**Palm-sized indoor camera quadcopter, first-person view**

**Who and why**
- The buyer is a hobby distributor supplying clubs and flying schools. It reorders yearly and stocks spares.
- Beginners fly in halls near people and furniture, so crashes are routine.

**Product**
- 75 mm class (motor to motor, diagonally), brushless, with ducted propellers.
- Flown through goggles (5.8 GHz video) with a 2.4 GHz hand transmitter.
- 30,000 a year.

**Targets**
- Fits a case pocket of 110 x 110 x 50 mm at every camera setting.
- At most 24 g without the cell.
- Hovers 4 minutes on a 480 mAh cell, using 80% of its charge.
- Total thrust at least 2.5 times flying weight on a fresh cell.
- Propeller tips guarded all round.
- Camera looks up 20 to 40 degrees, in steps of 10 degrees or less.
- A 5 N push on any rotor, guard or the camera leaves no lasting bend.
- Flies on after a 2 m fall onto a hard floor.
- Halls at 5 to 35 °C, dry or damp.

**Service**
- Cell and propellers change without tools.
- A motor changes with a screwdriver, without soldering.

**Must fit**
- One lithium cell, 4.35 V full, 14 g, up to 16 mm wide and 6.0 to 6.5 mm thick, on a BT2.0 plug (15 A in bursts).
- Flight boards on the 25.5 mm square pattern.
- Motors with three M1.4 screws on a 6.6 mm circle and three-pin 1.25 mm plugs.
- Propellers for 1 mm shafts.
- The stocked 5 V camera, with a 9.3 mm lens head.

**Maker**
- A small-products firm with machining, moulding, sheet metal and printing, and suppliers for castings, stampings, springs, circuit boards, heat treatment, plating and catalogue parts.

---

### What the craft has to lift

I plan for 20.9 g dry. With the 14 g cell that is 34.9 g, or 0.342 N. Hover takes 0.086 N a rotor. The thrust target is 0.86 N in all, or 0.21 N a rotor.

The 15 A plug matters as much as the motors, because four small motors at full throttle can ask for more than that. The 5 N push is nearly fifteen times the flying weight, so it sizes the frame. Thrust does not.

### Four rings round a board on its corner

The 75 mm class puts the motors 53 mm apart. The ring's lip has a radius of 23.05 mm, so the craft measures 53 + 46.1 = 99.1 mm each way.

On the diagonal, the lip comes within 37.5 - 23.05 = 14.4 mm of the centre. A 26.8 mm square board set straight has its corners at 19.0 mm and would run into the rings. Turned corner forward, its edges lie at 13.4 mm and it fits.

The same gap settles the propeller. A 45 mm one needs a lip about 2.5 mm larger in radius, which reaches inside the board's edge. A 31 mm one fits easily, but ideal hover power goes as one over diameter, so it needs 29% more. I take 40 mm.

The cell is 40% of the flying mass and belongs in the middle. The gap between left and right rings is only 6.9 mm, so a 16 mm cell must pass below them. The rings therefore start at z 11, over a tray whose upper straps end at 8.3. The board sits above the cell and the camera above the board.

### A frame that gives

An open plate frame with separate guards means more pieces and joints to break. One polypropylene moulding makes rings, arms, motor seats, tray and posts together. It is light and springs back. At 30,000 a year a mould is the natural process, and I shape the frame for two halves without slides:

- The tray's upper and lower straps are staggered, so each is formed from the open side.
- Small gussets fill the corners under the rings that the mould could not open.
- Faces where the halves shut on each other lean 4 degrees.

Four arms carry each motor. If 5 N on a hub spreads evenly, each arm takes 1.25 N over 13.5 mm, or 17 N mm at the seat. In a section 2.0 x 1.7 mm with rounded corners that is about 22 MPa, against a yield of about 30.

Ramped ribs under the upper straps leave 5.8 mm for the cell, so cells of 6.0 to 6.5 mm are pinched by 0.2 to 0.7 mm. There is no end stop. The pilot slides the cell to trim the balance.

### Blades thin enough to fly, thick enough to fill

The propellers are injection moulded in PA6, whose runny melt suits thin blades and which bends before it breaks. Polycarbonate is clearer but flows less readily. The blades taper from 0.8 mm at the root to 0.6 mm, with edges of 0.5. The ring is 42 mm inside at its narrowest, which leaves 1.0 mm at the tip.

A plain press fit in a moulded bore would scatter too much between loose and immovable. The bore is therefore 1.02 mm and only guides the shaft. Three ribs at 0.92 mm grip it.

### A motor round a 1 mm shaft

I buy the wound 8 mm stator and the magnets, and make the base, shaft and bell. At 25,000 rpm/V the torque constant is 60/(2π x 25,000) = 0.38 mN m/A.

| Each rotor | Needs | Has |
|---|---|---|
| Hover | about 1.3 A, 0.5 mN m | 3.5 A, 1.3 mN m lasting |
| Full throttle | 5.5 A, 2.1 mN m | 6 A, 2.3 mN m peak |

I estimate 0.36 N a rotor at full throttle and 37,000 rpm, still to be tested. Hover current scales from it: 5.5 x 0.086/0.36 = 1.3 A.

Ball bearings of 1 mm bore are commonly 3 mm outside, which is the whole outside of the tube that fits in the stator. Oil-filled bronze bushings of 2 mm leave a 0.5 mm wall, so I use those and accept their wear. Thrust pulls the shaft up. An E-clip and a hardened washer pass it to the lower bushing: 0.36 N on 2.3 mm² is 0.16 MPa.

The base is 6061 aluminium, the bell top 7075, both turned and milled. The can is turned from free-cutting steel, because it must carry flux. The shaft is hardened 420 stainless.

### One strap sets the camera's angle

A hinge with clamp screws adds pieces and can slip in a crash. Fixed mounts would need one for each angle. Instead, the camera cage is one moulding in hard TPU, screwed to the four posts. Its rear stem is a strap with six holes 3.3 mm apart. Moving the rear screw to another hole bends the cage at its legs. I estimate settings of 47, 40, 32, 25, 20 and 15 degrees.

The lens head pushes in from behind past two lugs, into a 9.2 mm collar. Two ribs at 8.9 mm keep it from rolling.

### Current, boards and wires

One FR4 board carries the flight controller, four motor bridges, receiver, video transmitter and supplies. It floats on three silicone grommets. Its front corner is cut away 1.6 mm clear of the front post, so the board can move in a crash.

Four motors at 5.5 A would draw 22 A, so the controller measures the current and trims the common throttle to 15 A. The plug is the only switch, and the motors have no fuse.

Three wires run from each motor under its ring to a socket beneath the board. A small terminal board on the motor joins them to the winding. The battery leads drop between the rear rings. The camera has three thin wires with a slack bow, so it can tilt.

### Putting it together, and apart

1. Build each motor aside, then fix it with three screws from below.
2. Lower the board with its grommets over the posts, and plug in the motors from beneath.
3. Snap the camera into the cage, plug in its wires and the antenna, thread the stem down the antenna and drive four screws.
4. Push on the propellers.

A motor comes out with its propeller, three screws and a plug. The cell slides out by hand.

### Check against the brief

| Target | Verdict |
|---|---|
| 110 x 110 x 50 mm | Met: 99.1 x 99.1, and about 42 high at 15 degrees of tilt, the tallest setting |
| 24 g dry | Met on the planned mass: 20.9 g |
| 4 min hover | To be tested: 0.8 x 0.48 Ah / 5 A = 4.6 min. The 5 A is an estimate for the whole craft; at part throttle the bridges draw less from the cell than the motors' 1.3 A each |
| 2.5 times weight | To be tested: with 0.8 A for the electronics, 14.2/22 x 4 x 0.36 = 0.93 N, or 2.7 times |
| Guarded tips | Met: the tips turn at about z 11.1 to 12.7, inside rings that stand from z 11.0 to 15.5 |
| Tilt 20 to 40 degrees | To be tested: steps of 5 to 8 degrees |
| 5 N push | Likely missed on the rings as drawn, the rest to be tested: the arms have little margin under a hub. A push on a ring's outer edge could fall on the two nearest arms alone, at 2 x 22 = 44 MPa, past their yield, so thicker arms have to be worked out first. The camera cage still needs its own sum |
| 2 m fall | To be tested |
| 5 to 35 °C, damp | To be tested: bridge heat and propeller grip |
| Tool-free cell and propellers | Propellers missed as drawn: they need an estimated 15 to 50 N, and 15 N pulled against the frame puts 22 x 15/5 = 66 MPa in the arms, past their yield, so a beginner's first change could bend one. Before release the bell needs a finger hold, so that the pull reaches neither the arms nor the shaft's small clip. The model below still lacks it: how fingertips can hold down a bell whose rim lies only about 1 mm below the blades' trailing edges has to be worked out. Cell to be tested: every cell has to spring the straps |
| Motor change | Met: three screws from below and one plug, no solder, and the 40 mm propeller lifts out through the 42 mm ring |
| Interfaces | Met in size (posts 25.5 mm apart, M1.4 screws on a 6.6 mm circle, 1.25 mm motor plugs, BT2.0 battery plug, 1 mm shafts, a 9.2 mm sprung collar for the 9.3 mm lens head, a 16.3 mm slot for the 16 mm cell), but for the cell's thickness, which relies on the straps' spring (to be tested); see the motor plugs below |

Weak spots I accept, all but the posts, the motor plugs and the bridges' heat, which stay open:

- The posts have only 0.45 mm of wall outside their screws' threads. The rear screw is driven anew at each change of tilt; if trials split its post, the post and the grommet's bore must grow.
- The motor plugs are rated at 1 A a contact. Hover already reaches about that, and bursts go far beyond. I have to ask the buyer whether the motors may come with a higher-rated plug, and have no answer yet.
- Full throttle is for short bursts. Held in still air it would overheat the bridges, which sit right over a lithium cell. The controller therefore needs a thermistor beside each bridge, to cut the throttle back as they heat up. Neither is in the model yet. The limit must still be found by test before release, and has to spare the motor plugs too. Long climbs will lose thrust.
- The stem strains by an estimated 6% at the steepest setting.
- The antenna lies over the rear screw and must be bent aside to reach it.
- Thick blades give up some thrust.

design.py (build123d, millimetres) builds the pieces and their assembly, and ends with product, the parts list, where each made piece names the folder of its shop programs. Its other words: bodies: what moves as one, the first standing still; joins: how the copies of a body hold; joints: a tree, each at 0 in the pose drawn; holds_by: the pair that keeps a setting, or hand, or load; cables: drawn only; order: each copy with the way it comes from, and how far; show: about six seconds of the product at work; flexes: a piece that bends as the hinge; yearly: how many are made in a year; spec: the ratings, loads, sizes and flows of such a product; drives: what moves each axis; tools: tool points with their payload; balances: it walks, flies, swims or balances; tolerances: datums, sizes and fits that matter, by piece. Part 1 of 2:

FILE: design.py
"""75 mm one-cell ducted FPV quadcopter. The nose points to -y, the craft's left side to +x."""

import functools
import math
from bisect import bisect
from itertools import accumulate

from build123d import *


# ---- Layout
MOTOR_XY = 26.5                 # 53 between neighbours, 75 across
POST_R = 18.0                   # whoop board standard, 25.5 x 25.5, one corner forward
LEAD_ANGLE = 112                # the way the front left motor's leads leave
LOBES = (60, 180, 300)          # motor screws, from the lead direction
BOLT_R = 3.3                    # 08xx motor standard: 3 x M1.4 on a 6.6 circle
LEAD_IN = 0.1                   # chamfers on the motor's small parts
SCREW_D, SCREW_PITCH, SCREW_CLEAR = 1.4, 0.3, 1.5
MOTOR_SCREW_L, MOTOR_SCREW_HEAD = 3, (2.5, 0.6)
CAGE_SCREW_L, CAGE_SCREW_HEAD, RIM_R = 4, (3.6, 0.8, (2.5, 0.4)), 0.25  # a flat, ring-rimmed head: across, high, and its dish

# ---- Frame
DUCT_R, LIP_R = 21.0, 23.05
DUCT_Z, LIP_Z, DUCT_TOP = 11.0, 15.1, 15.5
SEAT_UNDER, SEAT_Z, SEAT_TOP = 0.8, 2.2, 2.5  # the motor stands at SEAT_Z, in a shallow slot
SEAT_WAIST, SEAT_CROTCH, SEAT_HOLE, SEAT_EDGE_R = 3.7, 5.8, 3.5, 0.6
SEAT_FLANK = ((2.1, 5.4), (0.2, 4.5), (-1.7, 3.5), (-4.0, 2.7))  # from the inner arm round its screw to the outer arm
HEAD_POCKET, GUARD_D, GUARD_RAMP = 2.7, (3.7, 4.1), (3.3, 4.8)  # crescents round the screw heads, which rise out of the underside
ARM_ROWS = (  # radius, height, width, depth
    (7.5, (SEAT_UNDER + SEAT_TOP) / 2, 2.0, SEAT_TOP - SEAT_UNDER), (11.5, 2.4, 1.9, 1.8), (15.5, 4.3, 1.8, 1.9), (18.2, 6.4, 1.8, 1.9), (20.3, 8.8, 1.8, 1.6),
    (21.75, 11.3, 1.8, 1.2), (22.2, 13.2, 1.8, 1.0), (22.6, 15.05, 1.7, 0.4))
# The arm beside the battery rises sooner, and passes over the cell's edge
INNER_ARM_ROWS = (*ARM_ROWS[:2], (15.5, 4.6, 1.8, 1.7), (17.8, 6.8, 1.8, 1.4), (20.0, 9.1, 1.8, 1.3), (21.7, 11.4, 1.8, 1.2), *ARM_ROWS[-2:])
ARM_ROOT, ARM_OVAL = 4.7, 0.46  # the radius that an arm is aimed from; its corners, as a share of its width and depth
INNER_ARM, OUTER_ARM = (60, 45), (168, 151)  # root on the seat and end on the duct, from the lead direction
ARMS = {INNER_ARM: INNER_ARM_ROWS, (300, -45): ARM_ROWS, OUTER_ARM: ARM_ROWS, (192, 209): ARM_ROWS}
GUSSET_W, GUSSET_TOP = 1.9, (DUCT_R + 0.04, DUCT_Z + 0.6)
SHUT_DRAFT = 4                  # of faces beside which the mould's halves shut on each other
PAD_D, PAD_UNDER, PAD_Z = 5.4, 11.2, 12.7
CUP_D, CUP_H = 4.5, 0.4         # the rim that cups a grommet
POST_D, POST_TOP, PILOT_D, PILOT_DEPTH = 2.3, 16.2, 1.2, 4.0
BRACE_W, BRACE_HALF, BRACE_TOP = 1.3, 6.7, 15.25
BOW_END, BOW_MID, BOW_UNDER = (34.3, 6.4), 36.2, (12.7, 11.0)  # its underside in the middle and at the ducts
NOSE = (-31.2, -38.8, 4.9, 18)  # root y, tip y, half width, droop in degrees
TAIL_TAB = (32.0, 36.4, 5.2, 18)
TAB_T, FRAME_EDGE_R = 1.4, 0.45
SLOT_W, SLOT_H = 16.3, 6.3      # 1S 480 to 580 mAh pouch cell
TRAY_Z, TRAY_WALL, TRAY_DRAFT, TRAY_CORNER = 0.0, 1.0, 0.6, 1.8
LOWER_STRAP, UPPER_STRAP = (7.0, 10.0), (3.0, 5.8)
SLOT_Z = TRAY_Z + TRAY_WALL
TRAY_TOP = SLOT_Z + SLOT_H + TRAY_WALL
TRAY_END = (12.0, 14.7)
RIB_H, RIB_LAND, RIB_L = 0.5, 0.6, 6.0  # ramped ribs: the upper straps spring up, and clamp a cell 6.0 to 6.5 thick
FLOAT, FLOAT_Z = 0.75, 12.0     # room for the soft-mounted board beside the tray's walls, and the height from which it widens

# ---- Motor, size 0802, 9 teeth and 12 poles
BASE_T, BASE_LOBE_R, BASE_HUB_R = 1.6, 1.3, 2.35
TUBE_D, STEP_D, BUSH_SEAT = 3.0, 3.6, 2.0
STACK_Z, STACK_H, STACK_D, TEETH = 6.5, 2.0, 8.0, 9
TUBE_TOP = 8.0
TOOTH_W, YOKE_D, SHOE_T, SHOE_ARC = 0.7, 4.0, 0.35, 30
COIL_R, COIL_BUILD = (2.15, 3.45), (0.3, 0.55)
LINK_R, LINK_Z = (2.4, 2.8), (-0.6, -0.2)  # the ring of links under the coils
PHASE_END_D, PHASE_END_BEND, PHASE_END_STUB = 0.35, 1.0, 0.3  # twisted, tinned ends of the phases
PHASE_HOLE_D, PHASE_HOLE_X = 0.5, 3.6  # their plated holes in the terminal board
BUSH_D, BUSH_L, BUSH_BORE, FLANGE_D, FLANGE_T = 2.02, 1.5, 1.01, 2.8, 0.3
WASHER_D, WASHER_BORE, WASHER_T = 2.0, 1.05, 0.3
END_PLAY = (0.05, 0.15)  # over the upper washer and over the lower one, with the magnets centred on the stator
CLIP_D, CLIP_T, CLIP_MOUTH, GROOVE_D, GROOVE_W = 2.0, 0.2, 0.65, 0.84, 0.3  # E-clip standard: JIS B 2805, size 0.8, groove 0.80 to 0.85
SHAFT_D, SHAFT_Z, SHAFT_L = 1.0, 0.6, 14.2  # propeller standard: 1 mm shaft
BELL_BORE, BELL_BORE_BAND = 0.99, (-0.006, 0)  # 0.01 tight on the h6 shaft
CAN_D, CAN_BORE, CAN_Z, CAN_H = 10.4, 9.5, 5.8, 3.3
POLES, MAGNET_ARC, MAGNET_H, AIR_GAP, GLUE_GAP = 12, 21, 2.1, 0.15, 0.02
SPIGOT_D, SPIGOT_L, RECESS_D, BELL_RECESS = 9.54, 0.9, 8.9, 0.15
NOTCH_W, NOTCH_ARC = 0.8, MAGNET_ARC - 8  # notches in the spigot's end, which space the magnets
BELL_TURN = 50                  # from a blade to a spoke
BELL_RIM, BELL_SHOULDER, BELL_CROWN, BELL_HUB_D, BELL_HUB_TOP = 0.4, 0.6, 0.8, 2.6, 1.3  # heights over the can
WINDOW_R, SPOKE_W, SLIT_W, WINDOW_CORNER = (1.6, 4.4), 0.45, 0.85, 0.45
TERMINAL_T, TAB_W, TAB_R, LEAD_PITCH, LEAD_D = 0.8, 4.0, 8.9, 1.0, 0.75
SLEEVE_R, SLEEVE_WALL = (5.6, 9.0), 0.2
BELL_Z = CAN_Z + CAN_H
TERMINAL_Z = SEAT_Z + BASE_T
UPPER_WASHER_Z = TUBE_TOP + FLANGE_T
LOWER_WASHER_Z = SEAT_Z - FLANGE_T - WASHER_T - END_PLAY[1]
BELL_HUB_UNDER = UPPER_WASHER_Z + WASHER_T + END_PLAY[0] - BELL_Z
GROOVE_Z = LOWER_WASHER_Z - CLIP_T
MAGNET_Z = STACK_Z + (STACK_H - MAGNET_H) / 2
NOTCH_FLOOR = MAGNET_Z + MAGNET_H - BELL_Z

# ---- Propeller, 40 mm, three blades
PROP_PITCH, BLADES, HUB_D, HUB_H, HUB_FOOT = 36, 3, 5.0, 4.5, (3.6, 0.6)
BLADE_ROWS = (  # radius, leading edge, trailing edge, height of the trailing edge, thickness
    (1.0, 1.7, -0.6, 1.5, 0.8), (3.7, 3.9, -0.9, 0.7, 0.75), (6.4, 5.0, -1.0, 0.2, 0.7), (9.1, 5.2, -1.1, 0.2, 0.65),
    (11.8, 4.9, -1.3, 0.4, 0.62), (14.5, 4.2, -1.6, 0.7, 0.6), (17.2, 3.3, -1.9, 0.9, 0.6), (19.85, 2.0, -2.1, 1.0, 0.6))
BLADE_ANGLE_MAX, CAMBER = 32, 0.05
BLADE_EDGE = 0.5  # the blades' edges and tips are as thin as the mould fills
AEROFOIL = {0: 0, 0.25: 0.5, 0.5: 0.87, 0.75: 1, 0.9: 0.78, 1: 0.3}  # from the trailing edge forward: share of the thickness beyond the edge's
PROP_BORE, CRUSH_D, CRUSH_ARC, CRUSH_L = 1.02, 0.92, 30, 1.6  # the bore guides the 1 mm shaft, and three crush ribs grip it
CRUSH_BAND, CRUSH_LEAD = (-0.03, 0.03), (0.97, 0.4)  # the band over the ribs; their low first step, which centres the shaft: across and long
POCKET_R, POCKET_ARC, POCKET_DEPTH = (1.2, 1.8), 80, 1.0
PROP_Z = BELL_Z + BELL_HUB_TOP

# ---- Main board and its grommets
BOARD_Z, BOARD_T, BOARD_SIDE = 14.0, 1.0, 26.8
HOLE_R, HOLE_D, EAR_D, NOTCH_D = 26 / math.sqrt(2), 3.1, 5.2, 5.6  # 26 x 26 hole pattern, slotted inward to the posts' 25.5
GROMMET_D, GROMMET_WAIST, GROMMET_BORE = 4.4, 3.2, 2.2
GROMMET_SQUEEZE = 0.2  # at each end, between the pad and the cage's foot
GROMMET_Z = PAD_Z - GROMMET_SQUEEZE
BOARD_TOP = BOARD_Z + BOARD_T
# Places on the board run along its edges: u toward the rear left, v toward the rear right
SOCKET_UV = ((6.6, -11.2, 0), (-11.2, 6.6, 270), (-6.6, 11.2, 180), (11.2, -6.6, 90))  # u, v, turn
SOCKET, PIN_PITCH = (5.5, 3.2, 4.2), 1.25  # 1.25 mm three-pin socket
PLUG, PLUG_DEPTH, PLUG_GRIP, PLUG_FLANGE = (4.3, 2.1, 4.0), 3.0, 0.04, 0.9
HOUSING_OFFSET = 0.45  # of the motor and service sockets' housings from their footprints' origins
USB_UV, USB_TURN, USB_SOCKET = (9.2, 9.2), -45, (6.0, 2.9, 4.25)  # SH 1.0 mm four-pin service socket, between the battery straps and the rear post
COAX_UV, RX_UV = (-6.0, -6.0), (-6.0, -10.5)
PLUS_UV, MINUS_UV, POWER_LEAD_D = (11.7, 1.4), (11.7, 4.1), 1.6
CAMERA_UV, CAMERA_PIN_PITCH = (-11.1, -3.0), 0.8  # SUR 0.8 mm three-pin socket: 5 V, ground, video
CAMERA_SOCKET, CAMERA_PLUG, CAMERA_PLUG_DEPTH = (4.6, 2.0, 2.3), (3.4, 1.4, 2.6), 1.9
ANTENNA_BEND = (0, 7.4, 19.4)  # just ahead of the hole in the cage's stem, which holds the soft cable up
ANTENNA_RISE, ANTENNA_D, ANTENNA_L, ANTENNA_TIP = 26.5, 1.3, 20.4, (0.7, 4.4)
BATTERY_PLUG_AT, LEAD_DROP = (0.8, 33.2, 3.0), (2.55, 26.7)

# ---- Camera and cage
TILT, TILT_RANGE = 25, (15, 45)
CAMERA = Plane((0, -4.5, 28.7), x_dir=(1, 0, 0), z_dir=(0, -math.cos(math.radians(TILT)), math.sin(math.radians(TILT))))
SENSOR_BOARD, HOLDER_W = (11.4, 14.2, 0.8), 9.4
LENS_THREAD, LENS_D, LENS_HEAD, GLASS_D = 7.0, 9.3, (6.0, 10.3), 6.2  # M7 lens
PLATE_D, PLATE_T, EDGE_R = 3.7, 1.3, 0.4
GRIP_D, HOOD_D = 9.2, 10.9
CATCH_D, CATCH_W, CATCH_END, CATCH_LEAD = 8.8, 1.6, 5.8, 1.2  # two ramped lugs that close behind the lens head
PINCH_D, PINCH_RAMP, PINCH_END = 8.9, (7.0, 7.8), 9.6  # two ribs, as wide as the lugs, on the hood's springy brow and lip keep the camera from rolling
PLATE_TOP, LEG_ROOT, STAY_ROOT = (7.4, 10.6), (5.8, -7.0, 2.4), (1.0, -7.0, 1.2)  # up, width; across, up, width
FOOT_D, FOOT_T, TAIL_T = (3.8, 4.2), 0.8, 1.0  # the front foot, and those at the sides
FOOT_Z = POST_TOP + FOOT_T / 2
TAIL_W, TAIL_TIP_W, TAIL_FROM = 4.0, 3.0, 15.8
# Straps, as place, width and thickness. The back runs from the face plate over the camera, and narrows into one stem; two windows leave its hoops
BACK = (((0, -3.8, 38.9), 10.1, 1.0), ((0, -1.0, 39.1), 9.5, 0.9), ((0, 2.0, 37.3), 9.2, 1.0), ((0, 3.9, 33.9), 9.2, 1.1), ((0, 4.9, 30.5), 8.3, 1.1),
        ((0, 5.8, 27.2), 6.3, 1.1), ((0, 7.1, 23.8), 4.2, 1.0), ((0, 9.1, 20.6), 3.8, 1.0), ((0, 11.7, 18.1), 3.9, 1.0),
        ((0, TAIL_FROM, POST_TOP + TAIL_T / 2), TAIL_W, TAIL_T))
LEG = (((7.1, -12.6, 21.6), 2.2, 1.0), ((8.8, -12.9, 19.8), 2.0, 0.9), ((10.7, -11.3, 18.7), 1.8, 0.9), ((13.2, -7.5, 17.6), 1.7, 0.9),
       ((15.8, -3.1, 16.8), 1.9, 0.8), ((17.2, -1.0, FOOT_Z), 2.2, 0.6))
STAY = (((1.0, -12.7, 21.4), 1.2, 0.8), ((0.95, -14.2, 18.5), 1.1, 0.9), ((0.9, -15.6, 17.0), 1.1, 0.9), ((0.9, -17.2, FOOT_Z), 1.0, 0.6))
WINDOW_W, WINDOW_SILL_R, WINDOW_CORNER_R, WINDOW_END = 6.9, 6.0, 1.3, (-2.0, 3.0)  # over the hood; its rear end along the lens, and its radius there
FORK = Plane((0, 4.9, 30.5), x_dir=(-1, 0, 0), z_dir=(0, 1, 1))
FORK_SIDE = ((0, 5.2), (2.2, 4.6), (3.2, 2.2), (2.7, -0.5), (1.0, -3.5), (0, -4.1))  # the window between the Y's arms, seen square to FORK
FORK_EDGE_R = 0.25
TILT_PITCH = 3.3  # six holes along the stem and tail, any of which takes the rear screw: about 47, 40, 32, 25, 20 and 15 degrees
TILT_HOLES = [TILT_PITCH * k for k in range(-3, 3)]  # from the rear post
ANTENNA_HOLE = 1.8  # the first of them; above 32 degrees the antenna is led through the Y's window instead
KNEE = (0, -13.7, 19.5)

UP = (Align.CENTER, Align.CENTER, Align.MIN)
DOWN = (Align.CENTER, Align.CENTER, Align.MAX)
CORNERS = {"front left": (1, -1), "front right": (-1, -1), "rear right": (-1, 1), "rear left": (1, 1)}
POSTS = [(0, -POST_R), (POST_R, 0), (0, POST_R), (-POST_R, 0)]


def polar(r, degrees, z=0.0):
    return Vector(r * math.cos(math.radians(degrees)), r * math.sin(math.radians(degrees)), z)


def on_board(u, v, z=BOARD_TOP):
    return polar(u, 45, z) + polar(v, 135)


def motor_place(sx, sy):
    """On the floor under a motor, with +x along its leads."""
    lead = polar(1, LEAD_ANGLE)
    return Location((sx * MOTOR_XY, sy * MOTOR_XY, 0), math.degrees(math.atan2(-sy * lead.Y, sx * lead.X)))


MOTORS = [motor_place(*c) for c in CORNERS.values()]
BOLTS = [polar(BOLT_R, a) for a in LOBES]


def turned(*points):
    """Half section of a round piece, from (radius, height) corners."""
    with BuildSketch(Plane.XZ) as section:
        Polygon(*points, align=None)
    return section.sketch


def sector(r0, r1, arc):
    """Part of a ring, centred on +x."""
    with BuildSketch() as ring:
        with BuildLine():
            inner = CenterArc((0, 0), r0, -arc / 2, arc)
            outer = CenterArc((0, 0), r1, -arc / 2, arc)
            Line(inner @ 0, outer @ 0)
            Line(inner @ 1, outer @ 1)
        make_face()
    return ring.sketch


def flowing(rows, start, end, count):
    """Place, heading, width and depth at even steps along a smooth curve through rows of (point, width, depth)."""
    points = [Vector(r[0]) for r in rows]
    run = [0, *accumulate((b - a).length for a, b in zip(points, points[1:]))]
    curve = Edge.make_spline(points, [Vector(start).normalized(), Vector(end).normalized()], parameters=run, scale=False)
    steps = []
    for f in (k / (count - 1) for k in range(count)):
        k = min(bisect(run, f * run[-1]), len(rows) - 1)
        share = (f * run[-1] - run[k - 1]) / (run[k] - run[k - 1])
        steps.append((curve @ f, curve % f, *(a + (b - a) * share for a, b in zip(rows[k - 1][1:], rows[k][1:]))))
    return steps


def trefoil(lobe, waist):
    """Three round lobes about the motor screws, joined by tangent arcs that pass the centre at waist."""
    along, across = BOLT_R / 2, BOLT_R * math.sqrt(3) / 2
    flank = ((waist - along) ** 2 + across ** 2 - lobe ** 2) / (2 * (lobe - waist + along))
    with BuildSketch() as outline:
        with BuildLine():
            for a in LOBES:
                touch = lambda bolt, side: polar(BOLT_R, bolt) + (polar(waist + flank, side) - polar(BOLT_R, bolt)).normalized() * lobe
                ThreePointArc(touch(a, a - 60), polar(BOLT_R + lobe, a), touch(a, a + 60))
                ThreePointArc(touch(a, a + 60), polar(waist, a + 60), touch(a + 120, a + 60))
        make_face()
    return outline.sketch


# ---------------------------------------------------------------- frame
def duct_section():
    """Thin ring that flares into a bell mouth."""
    with BuildSketch(Plane.XZ) as section:
        with BuildLine():
            foot = ThreePointArc((DUCT_R, DUCT_Z + 0.45), (DUCT_R + 0.45, DUCT_Z), (DUCT_R + 0.9, DUCT_Z + 0.35))
            lip = ThreePointArc((LIP_R - 0.06, LIP_Z - 0.22), (LIP_R - 0.4, DUCT_TOP), (LIP_R - 0.8, LIP_Z + 0.2))
            ThreePointArc(foot @ 1, (DUCT_R + 1.25, 13.2), lip @ 0)
            ThreePointArc(lip @ 1, (DUCT_R + 0.35, 13.4), foot @ 0)
        make_face()
    return section.sketch


def on_arm(root_angle, end_angle, r, z):
    """The point of an arm's upright plane that lies r from the motor's axis."""
    root, way = polar(ARM_ROOT, root_angle), arm_way(root_angle, end_angle)
    ahead = root.dot(way)
    return root + way * (math.sqrt(ahead ** 2 + r ** 2 - ARM_ROOT ** 2) - ahead) + Vector(0, 0, z)


def arm_way(root_angle, end_angle):
    return (polar(ARM_ROWS[-1][0], end_angle) - polar(ARM_ROOT, root_angle)).normalized()


def arm_gusset(*angles):
    """Fills the corner between an arm and the duct's lower edge, which the mould couldn't open."""
    (face, high), low = GUSSET_TOP, DUCT_Z - 1.5
    with BuildPart() as gusset:
        revolve(turned((face - (high - low) * math.tan(math.radians(SHUT_DRAFT)), low), (DUCT_R + 0.8, DUCT_Z + 0.1), (DUCT_R + 0.8, high), (face, high)))
        with Locations(Plane(on_arm(*angles, DUCT_R, DUCT_Z), x_dir=arm_way(*angles), z_dir=(0, 0, 1))):
            Box(4, GUSSET_W, 4, mode=Mode.INTERSECT)
    return gusset.part


def oval(width, height, corner_w, corner_h):
    """A rectangle whose corners are quarter ellipses."""
    edges = []
    for sx, sy in ((1, 1), (-1, 1), (-1, -1), (1, -1)):
        x, y = sx * width / 2, sy * height / 2
        edges.append(Edge.make_bezier(*[(x, y - sy * corner_h), (x, y), (x - sx * corner_w, y)][::sx * sy], weights=[1, math.sqrt(0.5), 1]))
    return Face(Wire([e for a, b in zip(edges, edges[1:] + edges[:1]) for e in (a, Edge.make_line(a @ 1, b @ 0))]))


def arm_sections(*angles):
    """Sections of an arm that sweeps from the motor seat up into the duct: flat-topped where it leaves the seat, then oval."""
    rows = [(on_arm(*angles, r, z), width, depth) for r, z, width, depth in ARMS[angles]]
    way = arm_way(*angles)
    side = way.cross(Vector(0, 0, 1))
    sections = []
    for k, (point, tangent, width, depth) in enumerate(flowing(rows, way, way * 0.1 + Vector(0, 0, 1), 11)):
        corners = [SEAT_EDGE_R + (ARM_OVAL * size - SEAT_EDGE_R) * min(k / 3, 1) for size in (depth, width)]
        sections.append(Plane(point, x_dir=side.cross(tangent), z_dir=tangent) * oval(depth, width, *corners))
    return sections


def seat_outline():
    """Three-cornered plate whose edges sweep out into the four arms."""
    r, _, width, _ = ARM_ROWS[0]
    flank = lambda arm, side: on_arm(*arm, r, 0) + Vector(0, 0, side * width / 2).cross(arm_way(*arm))
    across = lambda p: Vector(p.X, -p.Y)
    inner, outer = arm_way(*INNER_ARM), arm_way(*OUTER_ARM)
    with BuildSketch() as outline:
        with BuildLine():
            Line(flank(INNER_ARM, -1), flank(INNER_ARM, 1))
            Spline(flank(INNER_ARM, 1), *SEAT_FLANK, flank(OUTER_ARM, -1), tangents=(-inner, outer))
            Line(flank(OUTER_ARM, -1), flank(OUTER_ARM, 1))
            mirror(about=Plane.XZ)
            for end, way, middle in ((flank(INNER_ARM, -1), inner, SEAT_WAIST), (flank(OUTER_ARM, 1), outer, -SEAT_CROTCH)):
                Spline(across(end), (middle, 0), end, tangents=(-across(way), way))
        make_face()
    return outline.sketch


@functools.cache
def seat():
    """Flat motor seat, flush with its arms; leads along +x."""
    with BuildPart() as part:
        extrude(Plane.XY.offset(SEAT_UNDER) * seat_outline(), SEAT_TOP - SEAT_UNDER, dir=(0, 0, 1))
        fillet(part.edges().filter_by(GeomType.LINE, reverse=True), SEAT_EDGE_R)
        # Guards round the screw heads
        with BuildPart():
            with PolarLocations(BOLT_R, len(LOBES), start_angle=LOBES[0]):
                Cone(GUARD_D[0] / 2, GUARD_D[1] / 2, SEAT_UNDER + SEAT_EDGE_R, rotation=(0, 0, 180), align=UP)
                Cylinder(HEAD_POCKET / 2, SEAT_UNDER + SEAT_EDGE_R, rotation=(0, 0, 180), align=UP, mode=Mode.SUBTRACT)
            revolve(turned((0, 0), (GUARD_RAMP[1], 0), (GUARD_RAMP[0], SEAT_UNDER + 0.1), (0, SEAT_UNDER + 0.1)), mode=Mode.SUBTRACT)
        # The slot that locates the motor's base
        extrude(Plane.XY.offset(SEAT_Z) * trefoil(BASE_LOBE_R + 0.1, BASE_HUB_R + 0.1), SEAT_TOP, dir=(0, 0, 1), mode=Mode.SUBTRACT)
        Cylinder(SEAT_HOLE / 2, SEAT_TOP, align=UP, mode=Mode.SUBTRACT)
        with Locations(*BOLTS):
            Cylinder(SCREW_CLEAR / 2, SEAT_TOP, align=UP, mode=Mode.SUBTRACT)
    return part.part


@functools.cache
def duct():
    """One duct with its four arms and its motor seat, leads along +x."""
    with BuildPart() as part:
        revolve(duct_section())
        for root, end in ARMS:
            loft(arm_sections(root, end))
            add(arm_gusset(root, end))
        add(seat())
    return part.part


def duct_rooms():
    """The air inside the four ducts, up to the middle of their walls."""
    with BuildPart() as rooms:
        with Locations(*[(m.position.X, m.position.Y, DUCT_Z + 0.3) for m in MOTORS]):
            Cone(DUCT_R + 0.55, LIP_R - 0.5, LIP_Z + 0.2 - DUCT_Z - 0.3, align=UP)
    return rooms.part


def tab_plane(tab):
    root, tip, _, droop = tab
    return Plane((0, root, BRACE_TOP), x_dir=(1, 0, 0), z_dir=(0, math.copysign(math.sin(math.radians(droop)), tip), math.cos(math.radians(droop))))


def tab_outline(tab):
    """Triangular tab between two ducts, sloping down to its tip."""
    root, tip, half, _ = tab
    way = math.copysign(1, tip)
    with BuildSketch(tab_plane(tab)) as outline:
        corners = [(-half + 0.5, 0), (half - 0.5, 0), (half, way * 1.1), (0, tip - root), (-half, way * 1.1)]
        Polygon(*corners[::int(way)], align=None)
        fillet(outline.vertices().sort_by(Axis.Y)[0 if way < 0 else -1], 1.0 if way < 0 else 3.0)
    return outline.sketch


def brace_profile():
    """Side view of the brace that carries a post from duct to duct."""
    with BuildSketch(Plane.XZ.offset(POST_R)) as profile:
        with BuildLine():
            Polyline((-BRACE_HALF + 1.7, BRACE_TOP), (-BRACE_HALF, BRACE_TOP), (-BRACE_HALF, PAD_UNDER + 0.2), (BRACE_HALF, PAD_UNDER + 0.2),
                     (BRACE_HALF, BRACE_TOP), (BRACE_HALF - 1.7, BRACE_TOP))
            Line((-PAD_D / 2, PAD_Z - 0.1), (PAD_D / 2, PAD_Z - 0.1))
            for s in (1, -1):
                TangentArc((s * PAD_D / 2, PAD_Z - 0.1), (s * (BRACE_HALF - 1.7), BRACE_TOP), tangent=(s, 0))
        make_face()
    return profile.sketch


@functools.cache
def tray():
    """Battery tray: two walls, with staggered upper and lower straps."""
    half, lean = SLOT_W / 2, math.tan(math.radians(TRAY_DRAFT))
    outside = half + TRAY_WALL
    with BuildPart() as part:
        with BuildSketch(Plane.YZ) as wall:
            with BuildLine():
                side = Polyline((0, TRAY_Z), (LOWER_STRAP[1], TRAY_Z), (TRAY_END[0] - 0.3, TRAY_TOP), (TRAY_END[1], DUCT_Z + 0.4), (TRAY_END[1], BRACE_TOP),
                                (TRAY_END[0] - 0.6, BRACE_TOP), (LOWER_STRAP[1], DUCT_Z), (LOWER_STRAP[0], TRAY_TOP), (0, TRAY_TOP))
                mirror(side, Plane.YZ)
            make_face()
        extrude(amount=outside + 1, both=True)
        with BuildSketch(Plane.XZ) as section:
            Polygon((-outside, TRAY_Z), (outside, TRAY_Z), (outside + 16 * lean, TRAY_Z + 16), (-outside - 16 * lean, TRAY_Z + 16), align=None)
            fillet(section.vertices().group_by(Axis.Y)[0], TRAY_CORNER)
        extrude(amount=20, both=True, mode=Mode.INTERSECT)
        # The slot opens downward under the upper straps and upward over the lower ones
        with BuildSketch(Plane.XZ):
            Polygon((-half - (SLOT_H + 1) * lean, SLOT_Z - 1), (half + (SLOT_H + 1) * lean, SLOT_Z - 1), (half, SLOT_Z + SLOT_H), (-half, SLOT_Z + SLOT_H), align=None)
        extrude(amount=LOWER_STRAP[0], both=True, mode=Mode.SUBTRACT)
        with BuildSketch(Plane.XZ.offset(LOWER_STRAP[0]), Plane.XZ.offset(-LOWER_STRAP[0] - 10)) as upward:
            Polygon((-half, SLOT_Z), (half, SLOT_Z), (half + 15 * lean, SLOT_Z + 15), (-half - 15 * lean, SLOT_Z + 15), align=None)
            fillet(upward.vertices().group_by(Axis.Y)[0], TRAY_CORNER - TRAY_WALL)
        extrude(amount=10, mode=Mode.SUBTRACT)
        with BuildSketch(Plane.XY.offset(TRAY_TOP - 1)):
            Rectangle(SLOT_W, 2 * LOWER_STRAP[0])
            with GridLocations(0, sum(UPPER_STRAP), 1, 2):
                Rectangle(SLOT_W, UPPER_STRAP[1] - UPPER_STRAP[0], mode=Mode.SUBTRACT)
        extrude(amount=2, mode=Mode.SUBTRACT)
        roof, (near, far) = SLOT_Z + SLOT_H, UPPER_STRAP
        with BuildSketch(Plane.YZ):
            with Locations(((near + far) / 2, roof), (-(near + far) / 2, roof)):
                Polygon((-RIB_LAND / 2, -RIB_H), (RIB_LAND / 2, -RIB_H), ((far - near) / 2, 0), ((near - far) / 2, 0), align=None)
        extrude(amount=RIB_L / 2, both=True)
        with BuildSketch(Plane.XY.offset(FLOAT_Z)):
            Rectangle(BOARD_SIDE + 2 * FLOAT, BOARD_SIDE + 2 * FLOAT, rotation=45)
        extrude(amount=BRACE_TOP - FLOAT_Z, taper=-SHUT_DRAFT, mode=Mode.SUBTRACT)
    return part.part


def side_brace():
    """Bowed outward from duct to duct, with a rounded back and an arched underside."""
    middle, ends = BOW_UNDER
    with BuildPart() as brace:
        with BuildSketch(Plane.XY.offset(ends)):
            with BuildLine():
                ThreePointArc((BOW_END[0], -BOW_END[1]), (BOW_MID, 0), BOW_END)
            trace(line_width=BRACE_W)
        extrude(amount=BRACE_TOP - ends, dir=(0, 0, 1))
        fillet(brace.edges().filter_by(GeomType.CIRCLE).group_by(Axis.Z)[-1], FRAME_EDGE_R)
        with BuildSketch(Plane.YZ):
            with BuildLine():
                arch = ThreePointArc((-BOW_END[1] - 1, ends), (0, middle), (BOW_END[1] + 1, ends))
                Line(arch @ 0, arch @ 1)
            make_face()
        extrude(amount=2 * BOW_MID, mode=Mode.SUBTRACT)
    return brace.part


def tab_body(tab):
    with BuildPart() as body:
        extrude(tab_outline(tab), TAB_T, dir=(0, 0, -1))
        fillet([e for e in body.edges() if abs((e % 0.5).Z) < 0.9], FRAME_EDGE_R)
    return body.part


@functools.cache
def make_frame():
    with BuildPart() as frame:
        # Post braces, pads and posts
        with BuildPart(mode=Mode.PRIVATE) as post:
            extrude(brace_profile(), BRACE_W, both=True)
            with BuildSketch(Plane.XY.offset(PAD_UNDER)):
                with Locations(POSTS[0]):
                    Rectangle(2 * BRACE_HALF + 2, BRACE_W)
            extrude(amount=5, taper=1, mode=Mode.INTERSECT)
            with Locations((0, -POST_R, PAD_UNDER)):
                Cone(PAD_D / 2, PAD_D / 2 - 0.03, PAD_Z + CUP_H - PAD_UNDER, align=UP)
            with Locations((0, -POST_R, PAD_Z)):
                Cone(CUP_D / 2 - CUP_H / 2, CUP_D / 2, CUP_H, align=UP, mode=Mode.SUBTRACT)
                Cone(POST_D / 2 + 0.06, POST_D / 2, POST_TOP - PAD_Z, align=UP)
            with Locations((0, -POST_R, POST_TOP)):
                Cone(PILOT_D / 2 - 0.05, PILOT_D / 2, PILOT_DEPTH, align=DOWN, mode=Mode.SUBTRACT)
        with PolarLocations(0, 4):
            add(post.part)
        with PolarLocations(0, 2):
            add(side_brace())
        for tab in (NOSE, TAIL_TAB):
            add(tab_body(tab))
        add(tray())
        add(duct_rooms(), mode=Mode.SUBTRACT)
        with BuildPart(mode=Mode.PRIVATE) as ducts:
            with Locations(MOTORS[0]):
                add(duct())
            mirror(about=Plane.YZ)
            mirror(about=Plane.XZ)
        add(ducts.part)
    return frame.part


# ---------------------------------------------------------------- motor
def make_motor_base():
    """Three-lobed foot with the bearing tube."""
    with BuildPart() as base:
        extrude(trefoil(BASE_LOBE_R, BASE_HUB_R), BASE_T, dir=(0, 0, 1))
        Cylinder(STEP_D / 2, STACK_Z - SEAT_Z, align=UP)
        Cylinder(TUBE_D / 2, TUBE_TOP - SEAT_Z, align=UP)
        chamfer(base.edges().group_by(Axis.Z)[-1], LEAD_IN)
        Cylinder(BUSH_SEAT / 2, TUBE_TOP - SEAT_Z, align=UP, mode=Mode.SUBTRACT)
        chamfer([e for e in base.edges().filter_by(GeomType.CIRCLE) if abs(e.radius - BUSH_SEAT / 2) < 0.01], LEAD_IN)
        with Locations(*BOLTS):
            Cylinder(SCREW_D / 2, BASE_T, align=UP, mode=Mode.SUBTRACT)
    return base.part


def make_bushing():
    """Flanged bushing of porous bronze, filled with oil; the flange's underside is z = 0."""
    with BuildPart() as bushing:
        Cylinder(BUSH_D / 2, BUSH_L, align=DOWN)
        chamfer(bushing.edges().group_by(Axis.Z)[0], LEAD_IN)
        Cylinder(FLANGE_D / 2, FLANGE_T, align=UP)
        Cylinder(BUSH_BORE / 2, 2 * BUSH_L, mode=Mode.SUBTRACT)
    return bushing.part


def make_washer():
    with BuildPart() as washer:
        Cylinder(WASHER_D / 2, WASHER_T, align=UP)
        Cylinder(WASHER_BORE / 2, WASHER_T, align=UP, mode=Mode.SUBTRACT)
    return washer.part


def make_clip():
    """E-clip with three claws, open toward +x."""
    with BuildPart() as clip:
        with BuildSketch():
            Circle(CLIP_D / 2)
            Circle(GROOVE_D / 2, mode=Mode.SUBTRACT)
            Polygon((0, -CLIP_MOUTH / 2), (GROOVE_D / 2, -CLIP_MOUTH / 2), (CLIP_D / 2, -CLIP_MOUTH), (CLIP_D / 2, CLIP_MOUTH), (GROOVE_D / 2, CLIP_MOUTH / 2),
                    (0, CLIP_MOUTH / 2), align=None, mode=Mode.SUBTRACT)
            for angle in (120, 240):
                add(sector(GROOVE_D / 4, CLIP_D / 3, 60), rotation=angle, mode=Mode.SUBTRACT)
        extrude(amount=CLIP_T)
    return clip.part


def make_shaft():
    """Plain ground pin, with a groove for the clip."""
    with BuildPart() as shaft:
        Cylinder(SHAFT_D / 2, SHAFT_L, align=UP)
        chamfer(shaft.edges().filter_by(GeomType.CIRCLE), LEAD_IN)
        with BuildSketch(Plane.XY.offset(GROOVE_Z - SHAFT_Z)):
            Circle(SHAFT_D)
            Circle(GROOVE_D / 2, mode=Mode.SUBTRACT)
        extrude(amount=GROOVE_W, mode=Mode.SUBTRACT)
    return shaft.part


def make_can():
    """Steel flux ring that carries the magnets."""
    with BuildPart() as can:
        Cylinder(CAN_D / 2, CAN_H, align=UP)
        Cylinder(CAN_BORE / 2, CAN_H, align=UP, mode=Mode.SUBTRACT)
    return can.part


def bell_windows():
    """Three wide windows, and a slit in each of the three twin spokes."""
    inner, outer = WINDOW_R
    with BuildSketch() as windows:
        Circle(outer)
        Circle(inner, mode=Mode.SUBTRACT)
        with PolarLocations(outer / 2 + 0.5, 3):
            Rectangle(outer, SLIT_W + 2 * SPOKE_W, mode=Mode.SUBTRACT)
        fillet(windows.vertices(), WINDOW_CORNER)
        with PolarLocations((inner + outer) / 2, 3):
            SlotOverall(outer - inner, SLIT_W)
    return windows.sketch


def make_bell_top():
    """Spoked top of the bell; z = 0 is the shoulder that sits on the can."""
    with BuildPart() as bell:
        revolve(turned((BELL_BORE / 2, BELL_HUB_UNDER), (BELL_HUB_D / 2, BELL_HUB_UNDER), (BELL_HUB_D / 2, BELL_RECESS), (RECESS_D / 2, BELL_RECESS),
                       (RECESS_D / 2, -SPIGOT_L), (SPIGOT_D / 2 - LEAD_IN, -SPIGOT_L), (SPIGOT_D / 2, LEAD_IN - SPIGOT_L), (SPIGOT_D / 2, 0),
                       (CAN_D / 2, 0), (CAN_D / 2, BELL_RIM - 0.1), (CAN_D / 2 - 0.1, BELL_RIM), (RECESS_D / 2 + 0.1, BELL_SHOULDER),
                       (BELL_HUB_D / 2, BELL_CROWN), (BELL_HUB_D / 2, BELL_HUB_TOP), (BELL_BORE / 2, BELL_HUB_TOP)))
        extrude(bell_windows(), BELL_HUB_TOP, both=True, mode=Mode.SUBTRACT)
        with BuildSketch(Plane.XY.offset(NOTCH_FLOOR)):
            with PolarLocations(0, POLES):
                SlotArc(Edge.make_circle((RECESS_D + SPIGOT_D) / 4, start_angle=-NOTCH_ARC / 2, end_angle=NOTCH_ARC / 2), NOTCH_W)
        extrude(amount=SPIGOT_L, dir=(0, 0, -1), mode=Mode.SUBTRACT)
    return bell.part


def make_magnet():
    with BuildPart() as magnet:
        extrude(sector(STACK_D / 2 + AIR_GAP, CAN_BORE / 2 - GLUE_GAP, MAGNET_ARC), MAGNET_H, dir=(0, 0, 1))
    return magnet.part


def make_stator_stack():
    """Twenty bonded laminations of 0.1."""
    with BuildPart() as stack:
        with BuildSketch():
            Circle(YOKE_D / 2)
            with PolarLocations(0, TEETH):
                Rectangle(STACK_D / 2 - SHOE_T / 2, TOOTH_W, align=(Align.MIN, Align.CENTER))
                add(sector(STACK_D / 2 - SHOE_T, STACK_D / 2, SHOE_ARC))
            Circle(TUBE_D / 2 + GLUE_GAP, mode=Mode.SUBTRACT)
        extrude(amount=STACK_H)
    return stack.part


def make_winding():
    """A coil of ten turns on each tooth, the ring of links that joins them in delta, and the three ends that run down through the terminal board."""
    ring, under = sum(LINK_R) / 2, TERMINAL_Z - STACK_Z
    knee, tip = under + TERMINAL_T + PHASE_END_BEND / 2, under - PHASE_END_STUB
    with BuildPart() as winding:
        with BuildPart(mode=Mode.PRIVATE) as coil:
            for r, build in zip(COIL_R, COIL_BUILD):
                with BuildSketch(Plane.YZ.offset(r)):
                    with Locations((0, STACK_H / 2)):
                        RectangleRounded(TOOTH_W + 2 * build, STACK_H + 2 * build, build + 0.1)
            loft()
            Box(STACK_D, TOOTH_W, STACK_H, align=UP, mode=Mode.SUBTRACT)
        with PolarLocations(0, TEETH):
            add(coil.part)
        revolve(turned((LINK_R[0], LINK_Z[0]), (LINK_R[1], LINK_Z[0]), (LINK_R[1], LINK_Z[1]), (LINK_R[0], LINK_Z[1])))
        for y in (-LEAD_PITCH, 0, LEAD_PITCH):
            with BuildLine() as way:
                FilletPolyline((math.sqrt(ring ** 2 - y ** 2), y, sum(LINK_Z) / 2), (PHASE_HOLE_X, y, knee), (PHASE_HOLE_X, y, tip), radius=PHASE_END_BEND)
            with BuildSketch(Plane.XY.offset(tip)):
                with Locations((PHASE_HOLE_X, y)):
                    Circle(PHASE_END_D / 2)
            sweep(path=way.line)
    return winding.part


def terminal_outline():
    with BuildSketch() as outline:
        add(trefoil(BASE_LOBE_R + 0.05, 2.85))
        with Locations((TAB_R / 2, 0)):
            RectangleRounded(TAB_R, TAB_W, 0.5)
        fillet([v for v in outline.vertices() if abs(abs(v.Y) - TAB_W / 2) < 0.01 and v.X < TAB_R - 1], 0.5)
    return outline.sketch


def make_terminal_board():
    """Joins the winding's three ends to the leads."""
    with BuildPart() as board:
        extrude(terminal_outline(), TERMINAL_T, dir=(0, 0, 1))
        Cylinder(STEP_D / 2 + 0.1, TERMINAL_T, align=UP, mode=Mode.SUBTRACT)
        with Locations(*BOLTS):
            Cylinder(SCREW_CLEAR / 2, TERMINAL_T, align=UP, mode=Mode.SUBTRACT)
        with Locations((PHASE_HOLE_X, 0)), GridLocations(0, LEAD_PITCH, 1, 3):
            Cylinder(PHASE_HOLE_D / 2, TERMINAL_T, align=UP, mode=Mode.SUBTRACT)
    return board.part


def make_sleeve():
    """Heat-shrink tube over the tab and the three solder joints."""
    height = TERMINAL_T + LEAD_D + 0.05
    with BuildPart() as sleeve:
        with BuildSketch(Plane.YZ.offset(SLEEVE_R[0])):
            with Locations((0, height / 2)):
                RectangleRounded(TAB_W + 2 * SLEEVE_WALL, height + 2 * SLEEVE_WALL, 0.5)
                Rectangle(TAB_W, height, mode=Mode.SUBTRACT)
        extrude(amount=SLEEVE_R[1] - SLEEVE_R[0])
    return sleeve.part


def screw(length, head_d, head_h, dish=None):
    """M1.4 screw with a cross recess, which may lie in a dish inside the head's rim; z = 0 is the head's underside."""
    floor = head_h - (dish[1] if dish else 0)
    with BuildPart() as part:
        Cylinder(head_d / 2, head_h, align=UP)
        fillet(part.edges().group_by(Axis.Z)[-1], RIM_R if dish else head_h / 2)
        if dish:
            with Locations((0, 0, floor)):
                Cone(dish[0] / 2 - dish[1] / 2, dish[0] / 2, dish[1], align=UP, mode=Mode.SUBTRACT)
        Cylinder(SCREW_D / 2, length, align=DOWN)
        chamfer(part.edges().group_by(Axis.Z)[0], 0.15)
        for plane in (Plane.XZ, Plane.YZ):
            with BuildSketch(plane):
                Polygon((-0.25, floor - 0.6), (0.25, floor - 0.6), (0.75, floor), (-0.75, floor), align=None)
            extrude(amount=0.17, both=True, mode=Mode.SUBTRACT)
    return part.part


def make_motor_screw():
    return screw(MOTOR_SCREW_L, *MOTOR_SCREW_HEAD)


def make_cage_screw():
    return screw(CAGE_SCREW_L, *CAGE_SCREW_HEAD)


# ---------------------------------------------------------------- propellers
def camber_point(row, f, hand):
    """On a blade section's middle line: f runs from 0 at the trailing edge to 1 at the leading edge."""
    r, lead, trail, height, _ = row
    slope = min(PROP_PITCH / (2 * math.pi * r), math.tan(math.radians(BLADE_ANGLE_MAX)))
    chord = lead - trail - BLADE_EDGE
    return Vector(r, hand * (trail + BLADE_EDGE / 2 + chord * f), height + slope * chord * f + 4 * CAMBER * chord * f * (1 - f))


def blade_section(row):
    """Cambered aerofoil with round edges."""
    middle = [camber_point(row, f, 1) for f in AEROFOIL]
    ahead = [(camber_point(row, f + 0.01, 1) - camber_point(row, f - 0.01, 1)).normalized() * (BLADE_EDGE + share * (row[-1] - BLADE_EDGE)) / 2
             for f, share in AEROFOIL.items()]
    upper, lower = ([p + Vector(side, 0, 0).cross(a) for p, a in zip(middle, ahead)] for side in (1, -1))
    spline = lambda points: Edge.make_spline(points, parameters=list(AEROFOIL))
    nose = lambda a, b, way: Edge.make_bezier(a, a + way * 4 / 3, b + way * 4 / 3, b)
    return Face(Wire([spline(upper), nose(upper[-1], lower[-1], ahead[-1]), spline(lower), nose(lower[0], upper[0], -ahead[0])]))


@functools.cache
def make_propeller_ccw():
    with BuildPart() as propeller:
        with BuildPart(mode=Mode.PRIVATE) as blade:
            loft([blade_section(row) for row in BLADE_ROWS])
        revolve(turned((0, 0), (HUB_FOOT[0] / 2, 0), (HUB_D / 2, HUB_FOOT[1]), (HUB_D / 2 - 0.04, HUB_H), (0, HUB_H)))
        fillet(propeller.edges().filter_by(GeomType.CIRCLE).group_by(Axis.Z)[-1], 0.25)
        with PolarLocations(0, BLADES):
            add(blade.part)
        with BuildSketch(Plane.XY.offset(HUB_H)):
            with PolarLocations(0, BLADES):
                add(sector(*POCKET_R, POCKET_ARC))
        extrude(amount=POCKET_DEPTH, dir=(0, 0, -1), mode=Mode.SUBTRACT)
        Cylinder(PROP_BORE / 2, HUB_H, align=UP, mode=Mode.SUBTRACT)
        Cone(PROP_BORE / 2 + 2 * LEAD_IN, PROP_BORE / 2 - LEAD_IN, 3 * LEAD_IN, align=UP, mode=Mode.SUBTRACT)
        for across, length in ((CRUSH_LEAD[0], CRUSH_L + CRUSH_LEAD[1]), (CRUSH_D, CRUSH_L)):
            with BuildSketch(Plane.XY.offset(HUB_H)):
                with PolarLocations(0, BLADES):
                    add(sector(across / 2, PROP_BORE, CRUSH_ARC))
            extrude(amount=length, dir=(0, 0, -1))
    return propeller.part


def make_propeller_cw():
    with BuildPart() as propeller:
        add(make_propeller_ccw())
        mirror(about=Plane.XZ, mode=Mode.REPLACE)
    return propeller.part


# ---------------------------------------------------------------- main board and what hangs on it
HOLES = [(HOLE_R, 0), (0, HOLE_R), (-HOLE_R, 0)]


def board_outline():
    """A square on its corner, with three ears; the front corner is cut away, so that the board can move in a crash."""
    with BuildSketch() as outline:
        Rectangle(BOARD_SIDE, BOARD_SIDE, rotation=45)
        with Locations(*HOLES):
            Circle(EAR_D / 2)
        with Locations(POSTS[0]):
            Circle(NOTCH_D / 2, mode=Mode.SUBTRACT)
        fillet([v for v in outline.vertices() if v.Y > -POST_R / 2 and abs(abs(v.X) + abs(v.Y) - BOARD_SIDE / math.sqrt(2)) < 0.01], 1.0)
    return outline.sketch


def make_main_board():
    with BuildPart() as board:
        extrude(board_outline(), BOARD_T, dir=(0, 0, 1))
        with BuildSketch():
            with PolarLocations((POST_R + HOLE_R) / 2, len(HOLES), angular_range=270):
                SlotCenterToCenter(HOLE_R - POST_R, HOLE_D)
        extrude(amount=BOARD_T, mode=Mode.SUBTRACT)
    return board.part


def make_grommet():
    """Damping grommet; the board sits in its groove."""
    under, over, top = BOARD_Z - GROMMET_Z, BOARD_TOP - GROMMET_Z, POST_TOP + GROMMET_SQUEEZE - GROMMET_Z
    with BuildPart() as grommet:
        revolve(turned((GROMMET_BORE / 2, 0), (GROMMET_D / 2, 0), (GROMMET_D / 2, under), (GROMMET_WAIST / 2, under), (GROMMET_WAIST / 2, over),
                       (GROMMET_D / 2, over), (GROMMET_D / 2, top), (GROMMET_BORE / 2, top)))
        fillet([e for e in grommet.edges().filter_by(GeomType.CIRCLE) if e.radius > GROMMET_D / 2 - 0.01], 0.35)
    return grommet.part


def make_motor_socket():
    """Upright 1.25 mm header; z = 0 is its foot."""
    with BuildPart() as socket:
        Box(*SOCKET, align=UP)
        with Locations((0, 0, SOCKET[2])):
            Box(PLUG[0] - PLUG_GRIP, PLUG[1], PLUG_DEPTH, align=DOWN, mode=Mode.SUBTRACT)
        with Locations((0, PLUG[1] / 2, SOCKET[2])):
            Box(2.0, 1.2, PLUG_DEPTH, align=DOWN, mode=Mode.SUBTRACT)  # keyway
    return socket.part


def make_motor_plug():
    """Keyed 1.25 mm plug; z = 0 is its nose."""
    with BuildPart() as plug:
        Box(*PLUG, align=UP)
        with Locations((0, PLUG[1] / 2, 0)):
            Box(1.8, 0.8, PLUG[2], align=UP)
        with Locations((0, 0, PLUG[2])):
            Box(*SOCKET[:2], PLUG_FLANGE, align=DOWN)
            with GridLocations(PIN_PITCH, 0, 3, 1):
                Box(0.9, 0.9, 1.0, align=DOWN, mode=Mode.SUBTRACT)
    return plug.part


def make_service_socket():
    with BuildPart() as socket:
        Box(*USB_SOCKET, align=UP)
        with Locations((0, 0, USB_SOCKET[2])):
            Box(USB_SOCKET[0] - 0.9, USB_SOCKET[1] - 1.0, 3.0, align=DOWN, mode=Mode.SUBTRACT)
        with GridLocations(1.0, 0, 4, 1):
            Box(0.2, 0.5, USB_SOCKET[2] - 0.8, align=UP)
    return socket.part


def make_camera_socket():
    """Upright 0.8 mm header; z = 0 is its foot."""
    with BuildPart() as socket:
        Box(*CAMERA_SOCKET, align=UP)
        with Locations((0, 0, CAMERA_SOCKET[2])):
            Box(CAMERA_PLUG[0] - PLUG_GRIP, CAMERA_PLUG[1], CAMERA_PLUG_DEPTH, align=DOWN, mode=Mode.SUBTRACT)
    return socket.part


def make_camera_plug():
    """0.8 mm plug; z = 0 is its nose."""
    with BuildPart() as plug:
        Box(*CAMERA_PLUG, align=UP)
        with Locations((0, 0, CAMERA_PLUG[2])):
            with GridLocations(CAMERA_PIN_PITCH, 0, 3, 1):
                Box(0.55, 0.55, 0.8, align=DOWN, mode=Mode.SUBTRACT)
    return plug.part


def make_coax_socket():
    """U.FL socket."""
    with BuildPart() as socket:
        Box(2.6, 2.6, 0.35, align=UP)
        Cylinder(1.0, 1.25, align=UP)
    return socket.part

ANTENNA_WAY = Vector(0, math.cos(math.radians(ANTENNA_RISE)), math.sin(math.radians(ANTENNA_RISE)))
ANTENNA_ROOT = Vector(0, 1.6, 1.3)
COAX = on_board(*COAX_UV)


def make_video_antenna():
    """Sleeved coaxial cable on a U.FL plug."""
    with BuildPart() as antenna:
        with Locations((0, 0, 0.35)):
            Cylinder(1.4, 1.6, align=UP)
        with Locations((0, 1.5, 1.2)):
            Box(1.6, 2.0, 1.5)
        bend = Vector(ANTENNA_BEND) - COAX
        with BuildLine() as way:
            FilletPolyline(ANTENNA_ROOT, bend, bend + ANTENNA_WAY * ANTENNA_L, radius=20)
        with BuildSketch(Plane(ANTENNA_ROOT, z_dir=bend - ANTENNA_ROOT)):
            Circle(ANTENNA_D / 2)
        sweep(path=way.line)
        Cylinder(1.0, 1.25, align=UP, mode=Mode.SUBTRACT)
    return antenna.part


def make_antenna_tip():
    with BuildPart() as tip:
        Cylinder(ANTENNA_TIP[0] / 2, ANTENNA_TIP[1], align=UP)
    return tip.part


def make_receiver_antenna():
    """A quarter wave of insulated wire, bent back over the board from its solder pad."""
    with BuildPart() as wire:
        with BuildLine() as way:
            FilletPolyline((0, 0, 0), (0, 0, 1.5), (0.6, 29.2, 2.0), radius=0.8)
        with BuildSketch():
            Circle(0.35)
        sweep(path=way.line)
    return wire.part


def make_battery_plug():
    """BT2.0 plug with its leads turned forward; its mouth is at y = 0."""
    with BuildPart() as plug:
        with BuildSketch(Plane.XZ) as shroud:
            Rectangle(6.2, 3.8)
            fillet(shroud.vertices().group_by(Axis.X)[0], 1.6)
        extrude(amount=-7.5)
        with BuildSketch(Plane.XZ.offset(-7.5)):
            with Locations((0, 0.7)):
                RectangleRounded(7.0, 6.2, 0.4)
        extrude(amount=-3.6)
        with BuildSketch(Plane.XZ) as mouth:
            Rectangle(5.2, 2.8)
            fillet(mouth.vertices().group_by(Axis.X)[0], 1.1)
            with GridLocations(2.0, 0, 2, 1):
                Circle(0.5, mode=Mode.SUBTRACT)
        extrude(amount=-5.0, mode=Mode.SUBTRACT)
    return plug.part


# ---------------------------------------------------------------- camera; z runs along the lens
def make_camera_board():
    with BuildPart() as board:
        with BuildSketch():
            RectangleRounded(*SENSOR_BOARD[:2], 0.4)
        extrude(amount=SENSOR_BOARD[2] / 2, both=True)
        with Locations((0, 0, SENSOR_BOARD[2] / 2)):
            Box(5.6, 4.8, 0.6, align=UP)  # image sensor
        with Locations((-2.0, -3.5, -SENSOR_BOARD[2] / 2), (2.5, 1.5, -SENSOR_BOARD[2] / 2)):
            Box(3.0, 2.4, 0.6, align=DOWN)  # crystal and regulator
    return board.part


CAMERA_TERMINALS = [(-4.6 + 1.25 * k, 6.0) for k in range(3)]
CAMERA_LEAD_D, RELIEF_L = 0.5, 3.0
RELIEF_AT = Vector(CAMERA_TERMINALS[1][0], 1.0, -(SENSOR_BOARD[2] + CAMERA_LEAD_D) / 2 - SLEEVE_WALL)


def make_camera_pad():
    with BuildPart() as pad:
        Cylinder(0.45, 0.1, align=UP)
    return pad.part


def make_camera_sleeve():
    """Heat-shrink tube round the camera's three wires, glued to the back of its board"""
    with BuildPart() as sleeve:
        with BuildSketch(Plane.XZ):
            RectangleRounded(3 * CAMERA_LEAD_D + 0.2 + 2 * SLEEVE_WALL, CAMERA_LEAD_D + 2 * SLEEVE_WALL, 0.25)
            Rectangle(3 * CAMERA_LEAD_D + 0.2, CAMERA_LEAD_D, mode=Mode.SUBTRACT)
        extrude(amount=RELIEF_L / 2, both=True)
    return sleeve.part


def make_lens_holder():
    with BuildPart() as holder:
        with BuildSketch(Plane.XY.offset(SENSOR_BOARD[2] / 2)):
            RectangleRounded(HOLDER_W, HOLDER_W, 0.8)
            Circle(LENS_THREAD / 2, mode=Mode.SUBTRACT)
        extrude(amount=PLATE_D - SENSOR_BOARD[2] / 2)
        Box(HOLDER_W - 1.6, HOLDER_W - 1.6, 1.3, align=UP, mode=Mode.SUBTRACT)
    return holder.part


def make_lens():
    back, front = LENS_HEAD
    with BuildPart() as lens:
        revolve(turned((1.5, 1.6), (LENS_THREAD / 2, 1.6), (LENS_THREAD / 2, back - 0.8), (LENS_D / 2, back), (LENS_D / 2, front - 0.3), (LENS_D / 2 - 0.3, front),
                       (GLASS_D / 2 + 0.3, front), (GLASS_D / 2, front - 0.2), (GLASS_D / 2, front - 1.0), (1.5, front - 1.0)))
    return lens.part


def make_lens_glass():
    front = LENS_HEAD[1]
    with BuildPart() as glass:
        with BuildSketch(Plane.XZ):
            with BuildLine():
                rim = Polyline((0, front + 0.4), (0, front - 1.0), (GLASS_D / 2, front - 1.0), (GLASS_D / 2, front - 0.3))
                TangentArc(rim @ 0, rim @ 1, tangent=(1, 0))
            make_face()
        revolve()
    return glass.part


# ---------------------------------------------------------------- camera cage
def on_plate(u, v):
    return CAMERA.from_local_coords((u, v, PLATE_D + PLATE_T / 2))


def strap(steps, across):
    """Rounded sections of a strap, whose width lies along across(k) at its k-th step."""
    sections = []
    for k, (point, tangent, w, t) in enumerate(steps):
        with BuildSketch(Plane(point, x_dir=across(k) - tangent * across(k).dot(tangent), z_dir=tangent)) as section:
            RectangleRounded(w, t, EDGE_R * t / PLATE_T)
        sections.append(section.sketch)
    return sections


def strand(root, rows, count, end_way, end_across=(1, 0, 0)):
    """A strap that leaves the face plate's lower edge at root, and runs through rows of (point, width, thickness)."""
    u, v, width = root
    steps = flowing([(on_plate(u, v), width, PLATE_T), *rows], -CAMERA.y_dir, end_way, count)
    turn = lambda k: min(max((k / count - 0.15) / 0.3, 0), 1)
    return strap(steps, lambda k: Vector(1, 0, 0) * (1 - turn(k)) + Vector(end_across) * turn(k))


def back_steps(count):
    return flowing([(on_plate(0, PLATE_TOP[0]), PLATE_TOP[1], PLATE_T), *BACK], CAMERA.y_dir, (0, 1, 0), count)


def on_tail(run):
    """The plane of the tail's or stem's middle, so far along it behind the rear post."""
    if run >= TAIL_FROM - POST_R:
        return Plane((0, POST_R + run, POST_TOP + TAIL_T / 2))
    stem = Edge.make_spline([step[0] for step in back_steps(60)])
    place = 1 + (run + POST_R - TAIL_FROM) / stem.length
    return Plane(stem @ place, x_dir=(1, 0, 0), z_dir=Vector(1, 0, 0).cross(stem % place))


def plate_outline():
    """Face plate round the lens, with the roots of the back, the legs and the front stays."""
    (top, width), (lu, lv, lw), (su, sv, sw) = PLATE_TOP, LEG_ROOT, STAY_ROOT
    with BuildSketch() as outline:
        with BuildLine():
            Spline((width / 2, top), (6.0, 4.0), (6.8, -1.0), (lu + lw / 2, lv), tangents=((0, -1), (0, -1)))
            Line((lu + lw / 2, lv), (lu - lw / 2, lv))
            TangentArc((lu - lw / 2, lv), (su + sw / 2, sv), tangent=(0, 1))
            Line((su + sw / 2, sv), (su - sw / 2, sv))
            mirror(about=Plane.YZ)
            Line((-width / 2, top), (width / 2, top))
            ThreePointArc((sw / 2 - su, sv), (0, sv + su - sw / 2), (su - sw / 2, sv))
        make_face()
    return outline.sketch


HOOD_EDGE = ((6.0, 11.4), (3.6, 10.0), (-0.8, 7.7), (-4.0, 9.6), (-6.0, 10.6))  # up, along the lens
SLOT = (3.8, 3.4, 4.4)  # the window in the hood, which lets it spring: its floor over the axis, its length there and at the crest


def hood_slot():
    """Side view of that window, in the camera's frame."""
    floor, low, high = SLOT
    face = PLATE_D + PLATE_T
    with BuildSketch(Plane.YZ) as slot:
        Polygon((floor, face), (HOOD_D / 2 + 0.2, face), (HOOD_D / 2 + 0.2, face + high), (floor, face + low), align=None)
        fillet(slot.vertices().group_by(Axis.X)[0].sort_by(Axis.Y)[-1], 1.0)
    return slot.sketch


def hood():
    """Collar round the lens, in the camera's frame."""
    with BuildPart() as part:
        with Locations((0, 0, PLATE_D + PLATE_T)):
            Cone(HOOD_D / 2, HOOD_D / 2 - 0.15, 7, align=UP)
        with BuildSketch(Plane.YZ) as notch:
            Polygon(*HOOD_EDGE[::-1], (6, 13), (-6, 13), align=None)
            fillet(notch.vertices().sort_by(Axis.Y)[0], 0.8)
        extrude(amount=HOOD_D, both=True, mode=Mode.SUBTRACT)
        extrude(hood_slot(), HOOD_D, both=True, mode=Mode.SUBTRACT)
    return part.part


def front_window():
    """The room between the hoops, from an arched sill over the hood to the bar behind their crowns; in the camera's frame."""
    end, radius = WINDOW_END
    with BuildPart() as room:
        with BuildSketch() as sill:
            Rectangle(WINDOW_W, 2 * PLATE_TOP[0], align=(Align.CENTER, Align.MIN))
            Circle(WINDOW_SILL_R, mode=Mode.SUBTRACT)
            fillet(sill.vertices().group_by(Axis.Y)[0], WINDOW_CORNER_R)
        extrude(amount=2 * PLATE_D, both=True)
        with BuildSketch(Plane.XZ) as plan:
            with Locations((0, end)):
                Rectangle(WINDOW_W, 4 * PLATE_D, align=(Align.CENTER, Align.MIN))
            fillet(plan.vertices().group_by(Axis.Y)[0], radius)
        extrude(amount=-3 * PLATE_TOP[0], mode=Mode.INTERSECT)
    return room.part


def fork_window():
    with BuildPart() as room:
        with BuildSketch(FORK):
            with BuildLine():
                Spline(*FORK_SIDE, tangents=((1, 0), (-1, 0)), tangent_scalars=(1, 1))
                mirror(about=Plane.YZ)
            make_face()
        extrude(amount=6, both=True)
    return room.part
